**Kick-off: wooden ballot box with a drawer**

Clubs and lodges still elect members by secret ballot. They want a table-top wooden ballot box with a drawer that looks at home in a panelled room. We plan 200 a year.

**Use**
- Each of up to 25 voters gets one 16 mm painted beech ball and votes aye or no with it. Bystanders must not see the choice, and nobody looking in may see earlier votes.
- Balls must arrive sorted, with none left on the way.
- Adult hands, closed to 75 mm across, must pass in and out.
- The teller shows the drawer empty, shuts it, and later carries it to the counting table. It should open with less than 10 N, and its handle must stand a 50 N pull.

**Limits**
- Cupboard space: 260 mm wide, 250 mm deep, 270 mm high.
- Mass: 3 kg at most.
- With the drawer shut, 30 N pressing down where the hand goes in must not tip the box. With the teller steadying it, the same place must bear 100 N.
- Indoor use, from 35 % humidity in winter to 65 % in summer, without splits or a jammed drawer.

**Cost and making**

Works cost should be about €110. A small joinery will make it. There is no money for special tooling, and no bench hand to spare for hand-cut joints.

**Design reasoning**

**What the vote asks of the box**

One ball per voter means that the choice has to be a place, not a colour. The hand must reach two places while looking the same from outside. The ball must then leave the hand's reach by itself, because a ball left behind tells the next voter something.

The loads are 30 N and 100 N down at the hand entrance and 50 N on the handle. Wood assembled at about 9 % moisture will move between roughly 7 and 12 %. Oak moves about 0.3 % across the grain for each 1 % of moisture, and hardly at all along it.

**Hiding the hand**

1. *One entrance, two sides inside.* Two 86 mm entrances would fit in 260 mm, but the arm's position would then show the vote. I use one entrance on the centre line and a divider behind it that only the fingers find.

2. *A turned funnel.* A plain hole leaves the hand in view from the side. The funnel stands out 55 mm, with a bore of 95 mm at the mouth and 86 mm at the throat, so a 75 mm hand has 11 mm to spare. Using all the cupboard's depth would allow 81 mm, but the box would then tip at about 24 N. At 55 mm the lip is 52 mm ahead of the tipping line and the centre of mass about 80 mm behind it: 2.4 × 9.81 × 80 / 52 = 36 N.

3. *The divider.* It is 6 mm oak. Its front end stays 1 mm below the bore, it dips to clear the knuckles, and it rises to a rounded nose 60 mm behind the front's face. Its upper edge is rounded so that a ball rolls off.

**Getting every ball out of reach**

4. *A sloping deck.* On a level deck a ball stays where it is put. This one falls 8° from front and back to a gutter, and the gutter falls 7° outward from the divider to a 22 mm drop hole on each side. At the hole the gutter is 28 mm wide and 9 mm deep, so there a 16 mm ball's centre can stray only 6 mm from its middle. Where the slope ends, 8 mm before the hole's centre, the ball's centre is at most 10 mm from that centre. The hole's radius is 11 mm, so the ball falls in.

5. *Plywood for the deck.* Solid oak 139.5 mm deep would swell about 1.3 mm across the grain and push on the back, which is only 0.5 mm away. Plywood stays put and costs less, and it is barely seen through the funnel.

6. *Holes far aside.* They lie 76 mm from the centre line, well outside the bore, which hides the votes from anyone looking in.

**A drawer that sorts and comes right out**

7. *Unequal compartments.* A partition leaves 128 mm for ayes and 40 mm for noes, so the teller can't confuse them. The noes take 2 × 8 balls in a layer, so 25 need two layers, 32 mm of the 50 mm depth. The partition stops 1 mm below the deck, and no ball can cross.

8. *Wood on waxed wood.* Metal slides add cost and get in the way of taking the drawer out. The loaded drawer weighs about 0.35 kg, so at a friction of 0.4 it needs about 1.4 N. It has 0.5 mm of play on each side and 1 mm in height. The case's back is the stop, and there the drawer's front is flush.

9. *Rebated, pinned corners.* Dovetails need the bench hand we don't have. The drawer's front and back are 11 mm thick with rebates for 7 mm sides, glued and nailed. The back is pine, which is cheaper and out of sight while the drawer is shut.

**A case that can swell**

10. *Boards of 10 to 12 mm.* The six case boards weigh about 1.6 kg in oak. At 18 mm they would add about 1 kg and break the 3 kg limit.

11. *Grain running round the case.* Front, back and sides all have level grain, so they grow in height together.

12. *A top fixed at one edge.* It is glued and dowelled to the front only. A tongue on its rear edge slides in a groove of the back, with 2 mm to grow. It needs 148 × 0.3 % × 3 = 1.3 mm.

13. *A base on slots.* Its rear screws pass through slots that give 1 mm each way. It projects 9 mm all round, which moves the tipping line forward.

14. *The funnel's seat.* The front's hole is 96 mm high and 97 mm wide, because along the front's grain only the spigot swells. Glue goes on 30 mm at top and bottom only. With 100 N at the lip, the upper patch pulls 100 × 55 / 96 = 57 N over 30 × 10 mm, or 0.2 MPa.

**Making, at 200 a year**

Nothing here repays special tooling, so stock cutters set the corner radii.
- Case boards, divider, partition and drawer walls: oak (drawer back pine), routed. Panels over 200 mm across the grain are edge-glued. Holes in board edges are drilled in a jig.
- Deck: plywood, routed, with its thinnest part 3 mm round the drop holes.
- Drawer bottom: 4 mm plywood, sawn, with 0.5 mm of room at each edge.
- Funnel: turned from a glued-up oak block, bore open at both ends, wall 4.9 mm at the spigot.
- Knob: turned oak, stained dark.
- Finish: varnish outside and on the deck, oil on the drawer's inner parts, wax on running faces.

Bought:
- 18 brass panel nails 1.4 × 25
- 8 brass panel nails 1.2 × 20
- 4 brass wood screws 3 × 30
- 3 beech dowels 5 × 25

Brass is used because iron blackens oak.

**Assembly**

1. Glue the divider into the deck, then the deck into both sides.
2. Glue and nail the front.
3. Glue in the dowels and set the top, with glue on the front's edge only.
4. Glue and nail the back, with the top's tongue dry in its groove.
5. Set the case on the base and screw it from below.
6. Glue in the funnel.
7. Build the drawer round its bottom and partition: front, back, sides, nails, knob.
8. Wax the drawer, slide it in and drop a ball on each side.

**Check against the brief**

| Target | Verdict |
|---|---|
| 260 × 250 × 270 mm | Met: 232 × 224 × 240 |
| 3 kg | Met: 2.4 to 2.5 kg estimated. The sloping deck and full-length divider cost weight |
| 75 mm hand | Met: 86 mm at the narrowest |
| Choice and earlier votes hidden | To be tested with people round the table |
| Sorted, none left behind | Not met yet, and to be tested. A ball thrown across the divider or dropped on its very edge can go either way; if voters do this in the test, the divider must be raised. A ball let go in the funnel can stay on the throat's level 18 mm or roll back out of the mouth, so the bore's floor must be redrawn to fall inward before release |
| 25 voters | Met by volume; the heap under the noes' hole is to be tested |
| Drawer under 10 N, comes right out | About 1.4 N estimated, to be tested; it comes right out |
| 50 N on the handle | Tenon glue at 0.2 MPa; drawer corners to be tested |
| 30 N without tipping | Met: about 36 N. A heavier lean tips an unsteadied box |
| 100 N, steadied | Glue at 0.2 MPa; to be tested |
| 35 to 65 % humidity | Room for movement is provided; to be tested over a year |
| €110 | Not costed. Plywood, the pine drawer back, nailed corners and the absence of slides serve it |

The drawer has no catch, lock or outward stop. That keeps it simple to remove, but a careless pull drops it, votes and all. This is still open: the clubs must be asked whether they want a stop that the teller can release. None is in the model yet.

design.py (build123d, millimetres) builds the pieces and their assembly, and ends with product, the parts list, where each made piece names the folder of its shop programs. Its other words: bodies: what moves as one, the first standing still; joins: how the copies of a body hold; joints: a tree, each at 0 in the pose drawn; stops: copies that meet at the end of a range; order: each copy with the way it comes from, and how far; show: about six seconds of the product at work; comes_out: pulls right out; prop: only held or worked on; carries: the load of its use; yearly: how many are made in a year; spec: the ratings, loads, sizes and flows of such a product.

FILE: design.py
"""Oak ballot box: a hand funnel, two drop holes and a divided drawer."""
from math import radians, tan

from build123d import *


# Case
HEIGHT, CASE_W, CASE_D = 240, 214, 160
BASE_T, SIDE_T, TOP_T, BACK_T = 12, 12, 11, 10
FRONT_T = 10
BASE_LIP, OPENING_H = 9, 59
EDGE_R, SEAM = 2, 0.5
NOTCH_R = 3  # the cutter's corner in the sides' notch, and the front's edge that lies in it
FIT, SLACK = 0.2, 0.5  # room for glue, and at the edge of a sawn panel
BASE_W, BASE_D = CASE_W + 2 * BASE_LIP, CASE_D + 2 * BASE_LIP
SIDE_D, SIDE_H = CASE_D - BACK_T, HEIGHT - BASE_T - TOP_T
FRONT_H, BACK_H = SIDE_H - OPENING_H, HEIGHT - BASE_T
SWELL = 2  # room for the top and the base to move across their grain
INSIDE_W, TOP_D = CASE_W - 2 * SIDE_T, SIDE_D - SWELL
DECK_Z = BASE_T + OPENING_H
TOP_TONGUE_T, TOP_TONGUE_L, TOP_TONGUE_R = 5, 5, 4  # it slides in a stopped groove of the back
TOP_TONGUE_W = INSIDE_W - 2 * TOP_TONGUE_R
BACK_GROOVE_W, BACK_GROOVE_Z = TOP_TONGUE_T + 2 * FIT, SIDE_H + TOP_TONGUE_T / 2

# Pins, screws and dowels
PIN_D, PIN_L, PIN_PILOT, PIN_PROUD = 1.4, 25, 1.2, 0.1
PIN_HEAD = 1.7  # times the shank
PIN_INSET, PIN_START, PIN_PITCH, PIN_ROWS = 5, 8, 47, 4
PIN_X = CASE_W / 2 - PIN_INSET
PIN_ZS = [OPENING_H + PIN_START + i * PIN_PITCH for i in range(-1, PIN_ROWS)]  # above the base; the front has all but the lowest
FRONT_PINS = [(s * PIN_X, z - OPENING_H) for s in (-1, 1) for z in PIN_ZS[1:]]
BACK_PINS = [(s * PIN_X, z) for s in (-1, 1) for z in PIN_ZS]
PIN_BITE = 12  # depth of the pilots in end grain
SCREW_D, SCREW_L, SCREW_PILOT, SCREW_CLEAR, SCREW_SINK = 3, 30, 2.1, 3.2, 6.4
SCREW_YS = (40, 110)  # in each side; the rear one goes through a slot of the base
SCREW_HOLES, SCREW_SLOTS = [[(s * (CASE_W - SIDE_T) / 2, y) for s in (-1, 1)] for y in SCREW_YS]
DOWEL_D, DOWEL_L, DOWEL_IN_TOP, DOWEL_PITCH = 5, 25, 7, 80  # in the front's upper edge
DOWEL_HOLES = [(i * DOWEL_PITCH, FRONT_T / 2) for i in (-1, 0, 1)]
PILOT_DEEP, DOWEL_IN_FRONT = SCREW_L - BASE_T + 2, DOWEL_L - DOWEL_IN_TOP + 1

# Funnel: radii, and lengths from the front's face
FUNNEL_Z, FUNNEL_L = 152, 55
FOOT_R, BODY_R, BODY_AT, NECK_R, NECK_AT = 50, 57.5, 22, 53, 43
LIP_FACE_R, MOUTH_R, THROAT_R, THROAT_AT = 49.5, 47.5, 43, 10
COVE_R, MOUTH_EASE = 3, 1
SEAT_D, SEAT_SWELL = 96, 1  # the front's hole is wider along the grain, where only the spigot swells

# Drawer
DRAWER_OUT, PLAY = 33, 1
DRAWER_W, DRAWER_H = INSIDE_W - PLAY, OPENING_H - PLAY
DRAWER_L = SIDE_D  # shut, it meets the back and its front is flush
END_T, WALL_T, LAP, ARRIS = 11, 7, 3, 1
BOTTOM_T, BOTTOM_Z, GROOVE = 4, 4, 3
WALL_L, ROOM_W, ROOM_L = DRAWER_L - 2 * LAP, DRAWER_W - 2 * WALL_T, DRAWER_L - 2 * END_T
FLOOR_Z = BOTTOM_Z + BOTTOM_T
BOTTOM_W, BOTTOM_L = ROOM_W + 2 * (GROOVE - SLACK), ROOM_L + 2 * (GROOVE - SLACK)
NOES_W = 40  # the partition stands to the right: a wide compartment for the ayes, a narrow one for the noes
PARTITION_X, PARTITION_H = ROOM_W / 2 - NOES_W - WALL_T / 2, DRAWER_H - FLOOR_Z
TONGUE_H, TONGUE_R = 38, 2  # the partition's ends, in stopped housings
HOUSING_W, HOUSING_TOP = WALL_T + FIT, FLOOR_Z + TONGUE_H + TONGUE_R
BRAD_D, BRAD_L, BRAD_PILOT, BRAD_ZS = 1.2, 20, 1, (16, 46)
BRAD_SUNK = 0.3  # punched below the running faces
BRAD_INSET = (END_T + LAP) / 2
BRADS = [(s * (DRAWER_L / 2 - BRAD_INSET), z) for s in (-1, 1) for z in BRAD_ZS]

# Knob
KNOB_L, DOME_R, DOME_ANGLE, RIM_R, RIM_ANGLE = 17, 12, 32, 4.5, 125
ROSE_R, ROSE_H, ROSE_TOP_R, ROSE_ROUND = 7.5, 3, 5.5, 4
BAND_L = 1  # the turned ring between rose and waist
TENON_D, TENON_L, TENON_FIT = 8, 10, 0.1

# Deck: alike on both sides of the divider. It falls from front and back to a gutter, which falls outward to a drop hole at each end
DECK_T, DECK_TONGUE, DECK_GROOVE = 25, 10, 4
DECK_W, DECK_D = INSIDE_W + 2 * (DECK_GROOVE - SLACK), SIDE_D - FRONT_T - SLACK
SHOULDER_X = INSIDE_W / 2 - FIT
DECK_FALL = tan(radians(8))  # not level, so that no ball stays on it
GUTTER_EDGE = 48  # its straight rear edge, from the deck's front
GUTTER_W, GUTTER_X, GUTTER_FALL = 28, 78, tan(radians(7))
SILL_T, SILL_X = 3, 68  # the gutter's level end, round the drop hole
DROP_D, DROP_X = 22, 76  # one finger wide, and too far aside to see the votes through
VALLEY_W = 20  # level between the slopes; the gutter takes all of it that a ball can reach
GUTTER_Y, RIDGE_T = GUTTER_EDGE - GUTTER_W / 2, SILL_T + SILL_X * GUTTER_FALL
VALLEY_FRONT, VALLEY_REAR = GUTTER_Y - VALLEY_W / 2, GUTTER_Y + VALLEY_W / 2
VALLEY_T = DECK_T - (DECK_D - VALLEY_REAR) * DECK_FALL
DROPS = [(s * DROP_X, GUTTER_Y) for s in (-1, 1)]

# Divider: on the funnel's axis from front to back; heights from its foot, which is housed in the deck
DIVIDER_T, DIVIDER_Z, DIVIDER_H, DIVIDER_FRONT_H = 6, 7, 48, 30
NOSE_Y, NOSE_R, WAIST_H, WAIST_R = 50, 10, 12, 4
CREST_R, CREST_LAND = DIVIDER_T / 2, 0.2  # its upper edge is round and sheds a ball
BALL_D = 16

FROM_EDGE = (Align.CENTER, Align.MIN, Align.MIN)


def make_base():
    with BuildPart() as base:
        with BuildSketch(Plane.XZ.offset(BASE_LIP)), Locations((0, BASE_T / 2)):
            SlotOverall(BASE_W, BASE_T)
        extrude(amount=-BASE_D)
        with BuildSketch(Plane.YZ), Locations((CASE_D / 2, BASE_T / 2)):
            SlotOverall(BASE_D, BASE_T)
        extrude(amount=BASE_W, both=True, mode=Mode.INTERSECT)
        with BuildSketch():
            with Locations(*SCREW_HOLES):
                Circle(SCREW_CLEAR / 2)
            with Locations(*SCREW_SLOTS):
                SlotCenterToCenter(SWELL, SCREW_CLEAR, rotation=90)
        extrude(amount=BASE_T, mode=Mode.SUBTRACT)
        underside = base.faces().filter_by(Plane.XY).sort_by(Axis.Z)[0]
        chamfer(underside.inner_wires().edges(), (SCREW_SINK - SCREW_CLEAR) / 2)
    return base.part


def make_left_side():
    """Inner face up. The grain runs from front to back and shows its end beside the drawer."""
    with BuildPart() as side:
        with BuildSketch() as outline:
            Rectangle(SIDE_D, SIDE_H, align=Align.MIN)
            with Locations((0, OPENING_H)):
                Rectangle(FRONT_T, FRONT_H, align=Align.MIN, mode=Mode.SUBTRACT)
            fillet(outline.vertices().sort_by_distance((FRONT_T, OPENING_H, 0))[0], NOTCH_R)
        extrude(amount=SIDE_T)
        with Locations((0, OPENING_H, SIDE_T - DECK_GROOVE)):
            Box(SIDE_D, DECK_TONGUE + FIT, DECK_GROOVE, align=Align.MIN, mode=Mode.SUBTRACT)
        with Locations(*[Location((y, 0, SIDE_T / 2), (90, 0, 0)) for y in SCREW_YS]):
            Hole(SCREW_PILOT / 2, PILOT_DEEP)
        with Locations(*[Location((FRONT_T, z, PIN_INSET), (0, -90, 0)) for z in PIN_ZS[1:]],
                       *[Location((SIDE_D, z, PIN_INSET), (0, 90, 0)) for z in PIN_ZS]):
            Hole(PIN_PILOT / 2, PIN_BITE)
    return side.part


def make_right_side():
    return mirror(make_left_side(), Plane.YZ)


def make_front():
    """Inner face up."""
    with BuildPart() as front:
        Box(CASE_W, FRONT_H, FRONT_T, align=FROM_EDGE)
        fillet(front.edges().filter_by(Axis.X).group_by(Axis.Z)[-1].sort_by(Axis.Y)[0], NOTCH_R)
        with BuildSketch(), Locations((0, FUNNEL_Z - DECK_Z)):
            SlotCenterToCenter(SEAT_SWELL, SEAT_D)
        extrude(amount=FRONT_T, mode=Mode.SUBTRACT)
        with Locations(*FRONT_PINS):
            Hole(PIN_PILOT / 2)
        with Locations(*[Location((x, FRONT_H, y), (-90, 0, 0)) for x, y in DOWEL_HOLES]):
            Hole(DOWEL_D / 2, DOWEL_IN_FRONT)
    return front.part


def make_back():
    """Inner face up. It runs up behind the top, holds its tongue down, and is the drawer's stop."""
    with BuildPart() as back:
        Box(CASE_W, BACK_H, BACK_T, align=FROM_EDGE)
        fillet(back.edges().filter_by(Axis.Z).group_by(Axis.Y)[-1], EDGE_R)
        with BuildSketch(Plane.XY.offset(BACK_T)), Locations((0, BACK_GROOVE_Z)):
            SlotCenterToCenter(INSIDE_W, BACK_GROOVE_W)
        extrude(amount=-TOP_TONGUE_L, mode=Mode.SUBTRACT)
        with Locations(*BACK_PINS):
            Hole(PIN_PILOT / 2)
    return back.part


def make_top():
    """Glued and dowelled along its front edge only; the rest lies dry on the sides and moves with the seasons."""
    with BuildPart() as top:
        Box(CASE_W, TOP_D, TOP_T, align=FROM_EDGE)
        fillet(top.edges().group_by(Axis.Z)[-1].sort_by(Axis.Y)[:3], EDGE_R)
        chamfer(top.edges().group_by(Axis.Z)[0].sort_by(Axis.Y)[:3], SEAM)
        with Locations((0, TOP_D)):
            Box(TOP_TONGUE_W, TOP_TONGUE_L, TOP_TONGUE_T, align=FROM_EDGE)
        fillet(top.edges().filter_by(Axis.Z).sort_by_distance((0, TOP_D, 0))[:2], TOP_TONGUE_R)
        with Locations(*DOWEL_HOLES):
            Hole(DOWEL_D / 2, DOWEL_IN_TOP)
    return top.part


def make_deck():
    with BuildPart() as deck:
        with BuildSketch(Plane.YZ):
            Polygon((0, 0), (DECK_D, 0), (DECK_D, DECK_T), (VALLEY_REAR, VALLEY_T), (VALLEY_FRONT, VALLEY_T),
                    (0, VALLEY_T + VALLEY_FRONT * DECK_FALL), align=None)
        extrude(amount=SHOULDER_X, both=True)
        Box(DECK_W, DECK_D, DECK_TONGUE, align=FROM_EDGE)
        with BuildSketch(Plane.XY.offset(SILL_T)), Locations((0, GUTTER_Y)):
            SlotCenterToCenter(2 * GUTTER_X, GUTTER_W)
        extrude(amount=DECK_T, mode=Mode.SUBTRACT)
        with BuildSketch(Plane.XZ.offset(-GUTTER_Y)):
            Polygon((-SILL_X, SILL_T), (SILL_X, SILL_T), (0, RIDGE_T), align=None)
        extrude(amount=GUTTER_W / 2, both=True)
        with Locations(*DROPS):
            Hole(DROP_D / 2)
        with Locations((0, 0, DIVIDER_Z)):
            Box(DIVIDER_T + FIT, DECK_D, DECK_T, align=FROM_EDGE, mode=Mode.SUBTRACT)
    return deck.part


def divider_outline():
    """Hollowed behind the throat for the knuckles; the fingertips meet its nose and pass to one side."""
    with BuildSketch() as outline:
        Polygon((0, 0), (DECK_D, 0), (DECK_D, DIVIDER_H), (NOSE_Y, DIVIDER_H), (NOSE_Y, WAIST_H), (0, DIVIDER_FRONT_H), align=None)
        for height, radius in (DIVIDER_H, NOSE_R), (WAIST_H, WAIST_R):
            fillet(outline.vertices().sort_by_distance((NOSE_Y, height, 0))[0], radius)
    return outline.sketch


def make_divider():
    with BuildPart() as divider:
        extrude(divider_outline(), amount=DIVIDER_T)
        fillet(divider.edges().filter_by(Axis.X).group_by(Axis.Y)[-1], CREST_R - CREST_LAND / 2)
    return divider.part


def funnel_section():
    """Half section: radius along x, axis along y."""
    spigot_r = (SEAT_D - FIT) / 2
    with BuildSketch() as section:
        with BuildLine():
            ThreePointArc((FOOT_R, 0), (BODY_R, BODY_AT), (NECK_R, NECK_AT))
            TangentArc((LIP_FACE_R, FUNNEL_L), (NECK_R, NECK_AT), tangent=(1, 0))
            Polyline((LIP_FACE_R, FUNNEL_L), (MOUTH_R, FUNNEL_L), (THROAT_R, THROAT_AT), (THROAT_R, -FRONT_T),
                     (spigot_r, -FRONT_T), (spigot_r, 0), (FOOT_R, 0))
        make_face()
        for r, at, radius in (NECK_R, NECK_AT, COVE_R), (MOUTH_R, FUNNEL_L, MOUTH_EASE), (THROAT_R, -FRONT_T, EDGE_R):
            fillet(section.vertices().sort_by_distance((r, at, 0))[0], radius)
    return section.sketch


def make_funnel():
    with BuildPart() as funnel:
        with BuildSketch(Plane.XZ):
            add(funnel_section())
        revolve(axis=Axis.Z)
    return funnel.part


def knob_section():
    """Half section: radius along x, axis along y."""
    tenon_r = (TENON_D - TENON_FIT) / 2
    with BuildSketch() as section:
        with BuildLine():
            dome = CenterArc((0, KNOB_L - DOME_R), DOME_R, 90, -DOME_ANGLE)
            rim = JernArc(dome @ 1, dome % 1, RIM_R, -RIM_ANGLE)
            waist = TangentArc(rim @ 1, (ROSE_TOP_R, ROSE_H + BAND_L), tangent=rim % 1)
            Line(waist @ 1, (ROSE_TOP_R, ROSE_H))
            RadiusArc((ROSE_TOP_R, ROSE_H), (ROSE_R, 0), ROSE_ROUND)
            Polyline((ROSE_R, 0), (tenon_r, 0), (tenon_r, -TENON_L), (0, -TENON_L), (0, KNOB_L))
        make_face()
    return section.sketch


def make_knob():
    with BuildPart() as knob:
        with BuildSketch(Plane.XZ):
            add(knob_section())
        revolve(axis=Axis.Z)
    return knob.part


def grooved_board(length, thickness):
    """A wall of the drawer, inner face up, with the groove for the bottom."""
    with BuildPart() as board:
        Box(length, DRAWER_H, thickness, align=FROM_EDGE)
        with Locations((0, BOTTOM_Z, thickness - GROOVE)):
            Box(length, BOTTOM_T + FIT, GROOVE, align=FROM_EDGE, mode=Mode.SUBTRACT)
    return board.part


def drawer_end(housing_x):
    """Front or back of the drawer: rebated for the sides, housed for the partition."""
    with BuildPart() as end:
        add(grooved_board(DRAWER_W, END_T))
        with Locations((0, 0, LAP)), GridLocations(DRAWER_W - WALL_T, 0, 2, 1):
            Box(WALL_T, DRAWER_H, END_T, align=FROM_EDGE, mode=Mode.SUBTRACT)
        with BuildSketch(Plane.XY.offset(END_T)):
            SlotCenterPoint((housing_x, (FLOOR_Z + HOUSING_TOP) / 2), (housing_x, HOUSING_TOP), HOUSING_W)
        extrude(amount=-GROOVE, mode=Mode.SUBTRACT)
        with Locations(*[Location((s * ROOM_W / 2, z, BRAD_INSET), (0, s * 90, 0)) for s in (-1, 1) for z in BRAD_ZS]):
            Hole(BRAD_PILOT / 2, PIN_BITE)
    return end.part


def make_drawer_front():
    with BuildPart() as front:
        add(drawer_end(-PARTITION_X))
        chamfer(front.edges().group_by(Axis.Z)[0], ARRIS)
        with Locations((0, DRAWER_H / 2)):
            Hole(TENON_D / 2)
    return front.part


def make_drawer_back():
    return drawer_end(PARTITION_X)


def make_drawer_side():
    with BuildPart() as side:
        add(grooved_board(WALL_L, WALL_T))
        with Locations(*BRADS):
            Hole(BRAD_PILOT / 2)
    return side.part


def make_drawer_bottom():
    with BuildPart() as bottom:
        Box(BOTTOM_W, BOTTOM_L, BOTTOM_T, align=(Align.CENTER, Align.CENTER, Align.MIN))
    return bottom.part


def make_partition():
    with BuildPart() as partition:
        with BuildSketch() as outline:
            Rectangle(ROOM_L - 2 * FIT, PARTITION_H, align=FROM_EDGE[:2])
            Rectangle(BOTTOM_L, TONGUE_H, align=FROM_EDGE[:2])
            fillet(outline.vertices().group_by(Axis.Y)[1].sort_by(Axis.X)[1:3], TONGUE_R)
        extrude(amount=WALL_T)
    return partition.part


def panel_pin(d, length):
    with BuildPart() as pin:
        with BuildSketch(Plane.XZ):
            Polygon((0, 0), (0, -length), (d / 2, d - length), (d / 2, -d), (PIN_HEAD * d / 2, 0), align=None)
        revolve(axis=Axis.Z)
    return pin.part


def make_pin():
    return panel_pin(PIN_D, PIN_L)


def make_brad():
    return panel_pin(BRAD_D, BRAD_L)


def make_screw():
    with BuildPart() as screw:
        Cone(SCREW_D / 2, SCREW_D, SCREW_D / 2, align=(Align.CENTER, Align.CENTER, Align.MAX))
        Cylinder(SCREW_D / 2, SCREW_L, align=(Align.CENTER, Align.CENTER, Align.MAX))
    return screw.part


def make_dowel():
    with BuildPart() as dowel:
        Cylinder(DOWEL_D / 2, DOWEL_L, align=(Align.CENTER, Align.CENTER, Align.MAX))
        chamfer(dowel.edges().filter_by(GeomType.CIRCLE), SEAM)
    return dowel.part


def make_ball():
    with BuildPart() as ball:
        Sphere(BALL_D / 2)
    return ball.part


# Turns that stand a board up, named for the way that its upper face then looks
FORWARD, BACKWARD, LEFT, RIGHT = (90, 0, 0), (90, 180, 0), (90, -90, 0), (90, 90, 0)
DRAWER_Y = DRAWER_L / 2 - DRAWER_OUT
BALL_Y, BALL_Z = DRAWER_Y + (ROOM_L - BALL_D) / 2, BASE_T + FLOOR_Z + BALL_D / 2
AYE_XS, NO_X = (-55, -25, 10), (ROOM_W - NOES_W) / 2

if __name__ == "__main__":
    drawer_side, pin, brad, screw, dowel, ball = make_drawer_side(), make_pin(), make_brad(), make_screw(), make_dowel(), make_ball()
    assembly = Compound(children=[
        Location((0, 0, 0)) * make_base(),  # Base-1
        Location((-CASE_W / 2, 0, BASE_T), RIGHT) * make_left_side(),  # Left side-1
        Location((CASE_W / 2, 0, BASE_T), LEFT) * make_right_side(),  # Right side-1
        Location((0, 0, DECK_Z), BACKWARD) * make_front(),  # Front-1
        Location((0, CASE_D, BASE_T), FORWARD) * make_back(),  # Back-1
        Location((0, 0, HEIGHT - TOP_T)) * make_top(),  # Top-1
        Location((0, FRONT_T, DECK_Z)) * make_deck(),  # Deck-1
        Location((-DIVIDER_T / 2, FRONT_T, DECK_Z + DIVIDER_Z), RIGHT) * make_divider(),  # Divider-1
        Location((0, 0, FUNNEL_Z), FORWARD) * make_funnel(),  # Funnel-1
        *[Location((x, -PIN_PROUD, DECK_Z + z), FORWARD) * pin for x, z in FRONT_PINS],  # Front pin
        *[Location((x, CASE_D + PIN_PROUD, BASE_T + z), BACKWARD) * pin for x, z in BACK_PINS],  # Back pin
        *[Location((x, y, SCREW_SINK / 2 - SCREW_D), (180, 0, 0)) * screw for x, y in SCREW_HOLES + SCREW_SLOTS],  # Screw
        *[Location((x, y, HEIGHT - TOP_T + DOWEL_IN_TOP)) * dowel for x, y in DOWEL_HOLES],  # Dowel
        Location((0, -DRAWER_OUT, BASE_T), BACKWARD) * make_drawer_front(),  # Drawer front-1
        Location((0, DRAWER_L - DRAWER_OUT, BASE_T), FORWARD) * make_drawer_back(),  # Drawer back-1
        Location((-DRAWER_W / 2, DRAWER_Y, BASE_T), RIGHT) * drawer_side,  # Drawer side-1
        Location((DRAWER_W / 2, DRAWER_Y, BASE_T), LEFT) * drawer_side,  # Drawer side-2
        Location((0, DRAWER_Y, BASE_T + BOTTOM_Z)) * make_drawer_bottom(),  # Drawer bottom-1
        Location((PARTITION_X - WALL_T / 2, DRAWER_Y, BASE_T + FLOOR_Z), RIGHT) * make_partition(),  # Partition-1
        Location((0, -DRAWER_OUT, BASE_T + DRAWER_H / 2), FORWARD) * make_knob(),  # Knob-1
        *[Location((s * (DRAWER_W / 2 - BRAD_SUNK), DRAWER_Y + y, BASE_T + z), (0, s * 90, 0)) * brad for s in (-1, 1) for y, z in BRADS],  # Drawer pin
        *[Location((x, BALL_Y, BALL_Z)) * ball for x in AYE_XS],  # White ball
        Location((NO_X, BALL_Y, BALL_Z)) * ball,  # Black ball-1
    ])


def copies(name, count):
    return [f"{name}-{i + 1}" for i in range(count)]


def put(names, way, travel):
    return {"put": names, "from": way, "travel": travel}


# The colours are stains under the varnish or oil; arrises are broken by sanding and the running faces waxed
AMBER, BROWN, DARK = "#b06014 varnished wood", "#6b4218 oiled wood", "#40260f varnished wood"
SIDES, DRAWER_SIDES = ["Left side-1", "Right side-1"], copies("Drawer side", 2)
DRAWER_ENDS = ["Drawer front-1", "Drawer back-1"]
DOWELS, DRAWER_PINS = copies("Dowel", len(DOWEL_HOLES)), copies("Drawer pin", 2 * len(BRADS))
BALLS = [*copies("White ball", len(AYE_XS)), "Black ball-1"]

product = {
    "name": "Oak ballot box",
    "yearly": 200,

    "pieces": {
        "Base": {"folder": "base", "material": "oak", "finish": AMBER},
        # The sides and the back, over 200 across the grain, are sawn from edge-glued panels
        "Left side": {"folder": "left_side", "material": "oak", "finish": AMBER},
        "Right side": {"folder": "right_side", "material": "oak", "finish": AMBER},
        "Front": {"folder": "front", "material": "oak", "finish": AMBER},
        "Back": {"folder": "back", "material": "oak", "finish": AMBER},
        "Top": {"folder": "top", "material": "oak", "finish": AMBER},
        "Deck": {"folder": "deck", "material": "plywood", "finish": DARK},
        "Divider": {"folder": "divider", "material": "oak", "finish": DARK},
        # The funnel's blank is a glued-up block
        "Funnel": {"folder": "funnel", "material": "oak", "finish": AMBER},
        "Drawer front": {"folder": "drawer_front", "material": "oak", "finish": AMBER},
        "Drawer back": {"folder": "drawer_back", "material": "pine", "finish": BROWN},
        "Drawer side": {"folder": "drawer_side", "material": "oak", "finish": BROWN},
        "Drawer bottom": {"folder": "drawer_bottom", "material": "plywood", "finish": BROWN},
        "Partition": {"folder": "partition", "material": "oak", "finish": BROWN},
        "Knob": {"folder": "knob", "material": "oak", "finish": DARK},
        "Front pin": {"bought": f"brass panel nail {PIN_D}x{PIN_L}", "material": "brass", "finish": "brass"},
        "Back pin": {"bought": f"brass panel nail {PIN_D}x{PIN_L}", "material": "brass", "finish": "brass"},
        "Drawer pin": {"bought": f"brass panel nail {BRAD_D}x{BRAD_L}", "material": "brass", "finish": "brass"},
        "Screw": {"bought": f"WOOD {SCREW_D}x{SCREW_L}", "material": "brass", "finish": "brass"},
        "Dowel": {"bought": f"fluted beech dowel {DOWEL_D}x{DOWEL_L}", "material": "beech", "finish": "beech"},
        "White ball": {"bought": f"painted beech ball {BALL_D}", "material": "beech", "finish": "white paint", "prop": True},
        "Black ball": {"bought": f"painted beech ball {BALL_D}", "material": "beech", "finish": "black paint", "prop": True},
    },
    "bodies": {
        "case": ["Base-1"],
        "drawer": [*DRAWER_ENDS, *DRAWER_SIDES, "Drawer bottom-1", "Partition-1", "Knob-1", *DRAWER_PINS, *BALLS],
    },
    "joins": [
        *[[board, side, "glue"] for board in ("Front-1", "Back-1", "Deck-1") for side in SIDES],
        *[[dowel, board, "glue"] for dowel in DOWELS for board in ("Top-1", "Front-1")],
        ["Top-1", "Front-1", "glue"],
        ["Funnel-1", "Front-1", "glue"],  # only over 30 at top and bottom, where both swell alike
        ["Divider-1", "Deck-1", "glue"],
        *[[board, end, "glue"] for board in (*DRAWER_SIDES, "Partition-1", "Drawer bottom-1") for end in DRAWER_ENDS],
        ["Knob-1", "Drawer front-1", "glue"],
        # The pins are nails, driven into pilots 0.2 under their size, and grip both boards
        *[[pin, "Front-1", "press"] for pin in copies("Front pin", len(FRONT_PINS))],
        *[[pin, "Back-1", "press"] for pin in copies("Back pin", len(BACK_PINS))],
        *[[pin, DRAWER_SIDES[i // len(BRADS)], "press"] for i, pin in enumerate(DRAWER_PINS)],
        *[[ball, "Drawer bottom-1", "rests"] for ball in BALLS],  # they roll loose in their compartments
    ],
    # The drawer has no catch and no outward stop: its weight on the base keeps it where it is left
    "joints": [{"name": "pull", "type": "slide", "on": "case", "moves": "drawer", "at": [0, 0, BASE_T + DRAWER_H / 2],
                "axis": [0, -1, 0], "range": [-DRAWER_OUT, DRAWER_L - DRAWER_OUT], "comes_out": True}],
    "stops": [{"joint": "pull", "at": -DRAWER_OUT, "between": ["Drawer back-1", "Back-1"]}],
    "order": [
        {"put": ["Base-1"]},
        {"group": "carcase", "steps": [
            {"put": ["Deck-1"]},
            put(["Divider-1"], [0, 0, 1], 20),
            put(["Left side-1"], [-1, 0, 0], 30),
            put(["Right side-1"], [1, 0, 0], 30),
            put(["Front-1"], [0, -1, 0], 30),
            put(copies("Front pin", len(FRONT_PINS)), [0, -1, 0], 30),
            put(DOWELS, [0, 0, 1], 30),
            put(["Top-1"], [0, 0, 1], 30),
            put(["Back-1"], [0, 1, 0], 30),
            put(copies("Back pin", len(BACK_PINS)), [0, 1, 0], 30)]},
        put(["@carcase"], [0, 0, 1], 30),
        put(copies("Screw", len(SCREW_HOLES + SCREW_SLOTS)), [0, 0, -1], 40),  # driven with the case turned over
        put(["Funnel-1"], [0, -1, 0], 30),
        {"group": "drawer", "steps": [
            {"put": ["Drawer bottom-1"]},
            put(["Partition-1"], [0, 0, 1], 20),
            put(["Drawer front-1"], [0, -1, 0], 20),
            put(["Drawer back-1"], [0, 1, 0], 20),
            put(DRAWER_SIDES[:1], [-1, 0, 0], 20),
            put(DRAWER_SIDES[1:], [1, 0, 0], 20),
            put(DRAWER_PINS[:len(BRADS)], [-1, 0, 0], 20),
            put(DRAWER_PINS[len(BRADS):], [1, 0, 0], 20),
            put(["Knob-1"], [0, -1, 0], 20),
            put(BALLS, [0, 0, 1], 60)]},  # in use they come through the funnel and the drop holes
        put(["@drawer"], [0, -1, 0], 180),
    ],
    "show": [{"move": {"pull": -DRAWER_OUT}, "seconds": 1.5}, {"move": {"pull": 95}, "seconds": 2.5}, {"move": {"pull": 0}, "seconds": 2}],
    "carries": [{"on": ["Funnel-1"], "newtons": 15}],
    "spec": {"size": [BASE_W, FUNNEL_L + CASE_D + BASE_LIP, HEIGHT], "grams": 2400,
             "loads": [{"on": "Knob-1", "newtons": 50, "way": [0, -1, 0]}, {"on": "Knob-1", "newtons": 100, "way": [0, 0, -1]},
                       {"on": "Funnel-1", "newtons": 100, "way": [0, 0, -1]}, {"on": "Deck-1", "newtons": 100, "way": [0, 0, -1]}]},
}
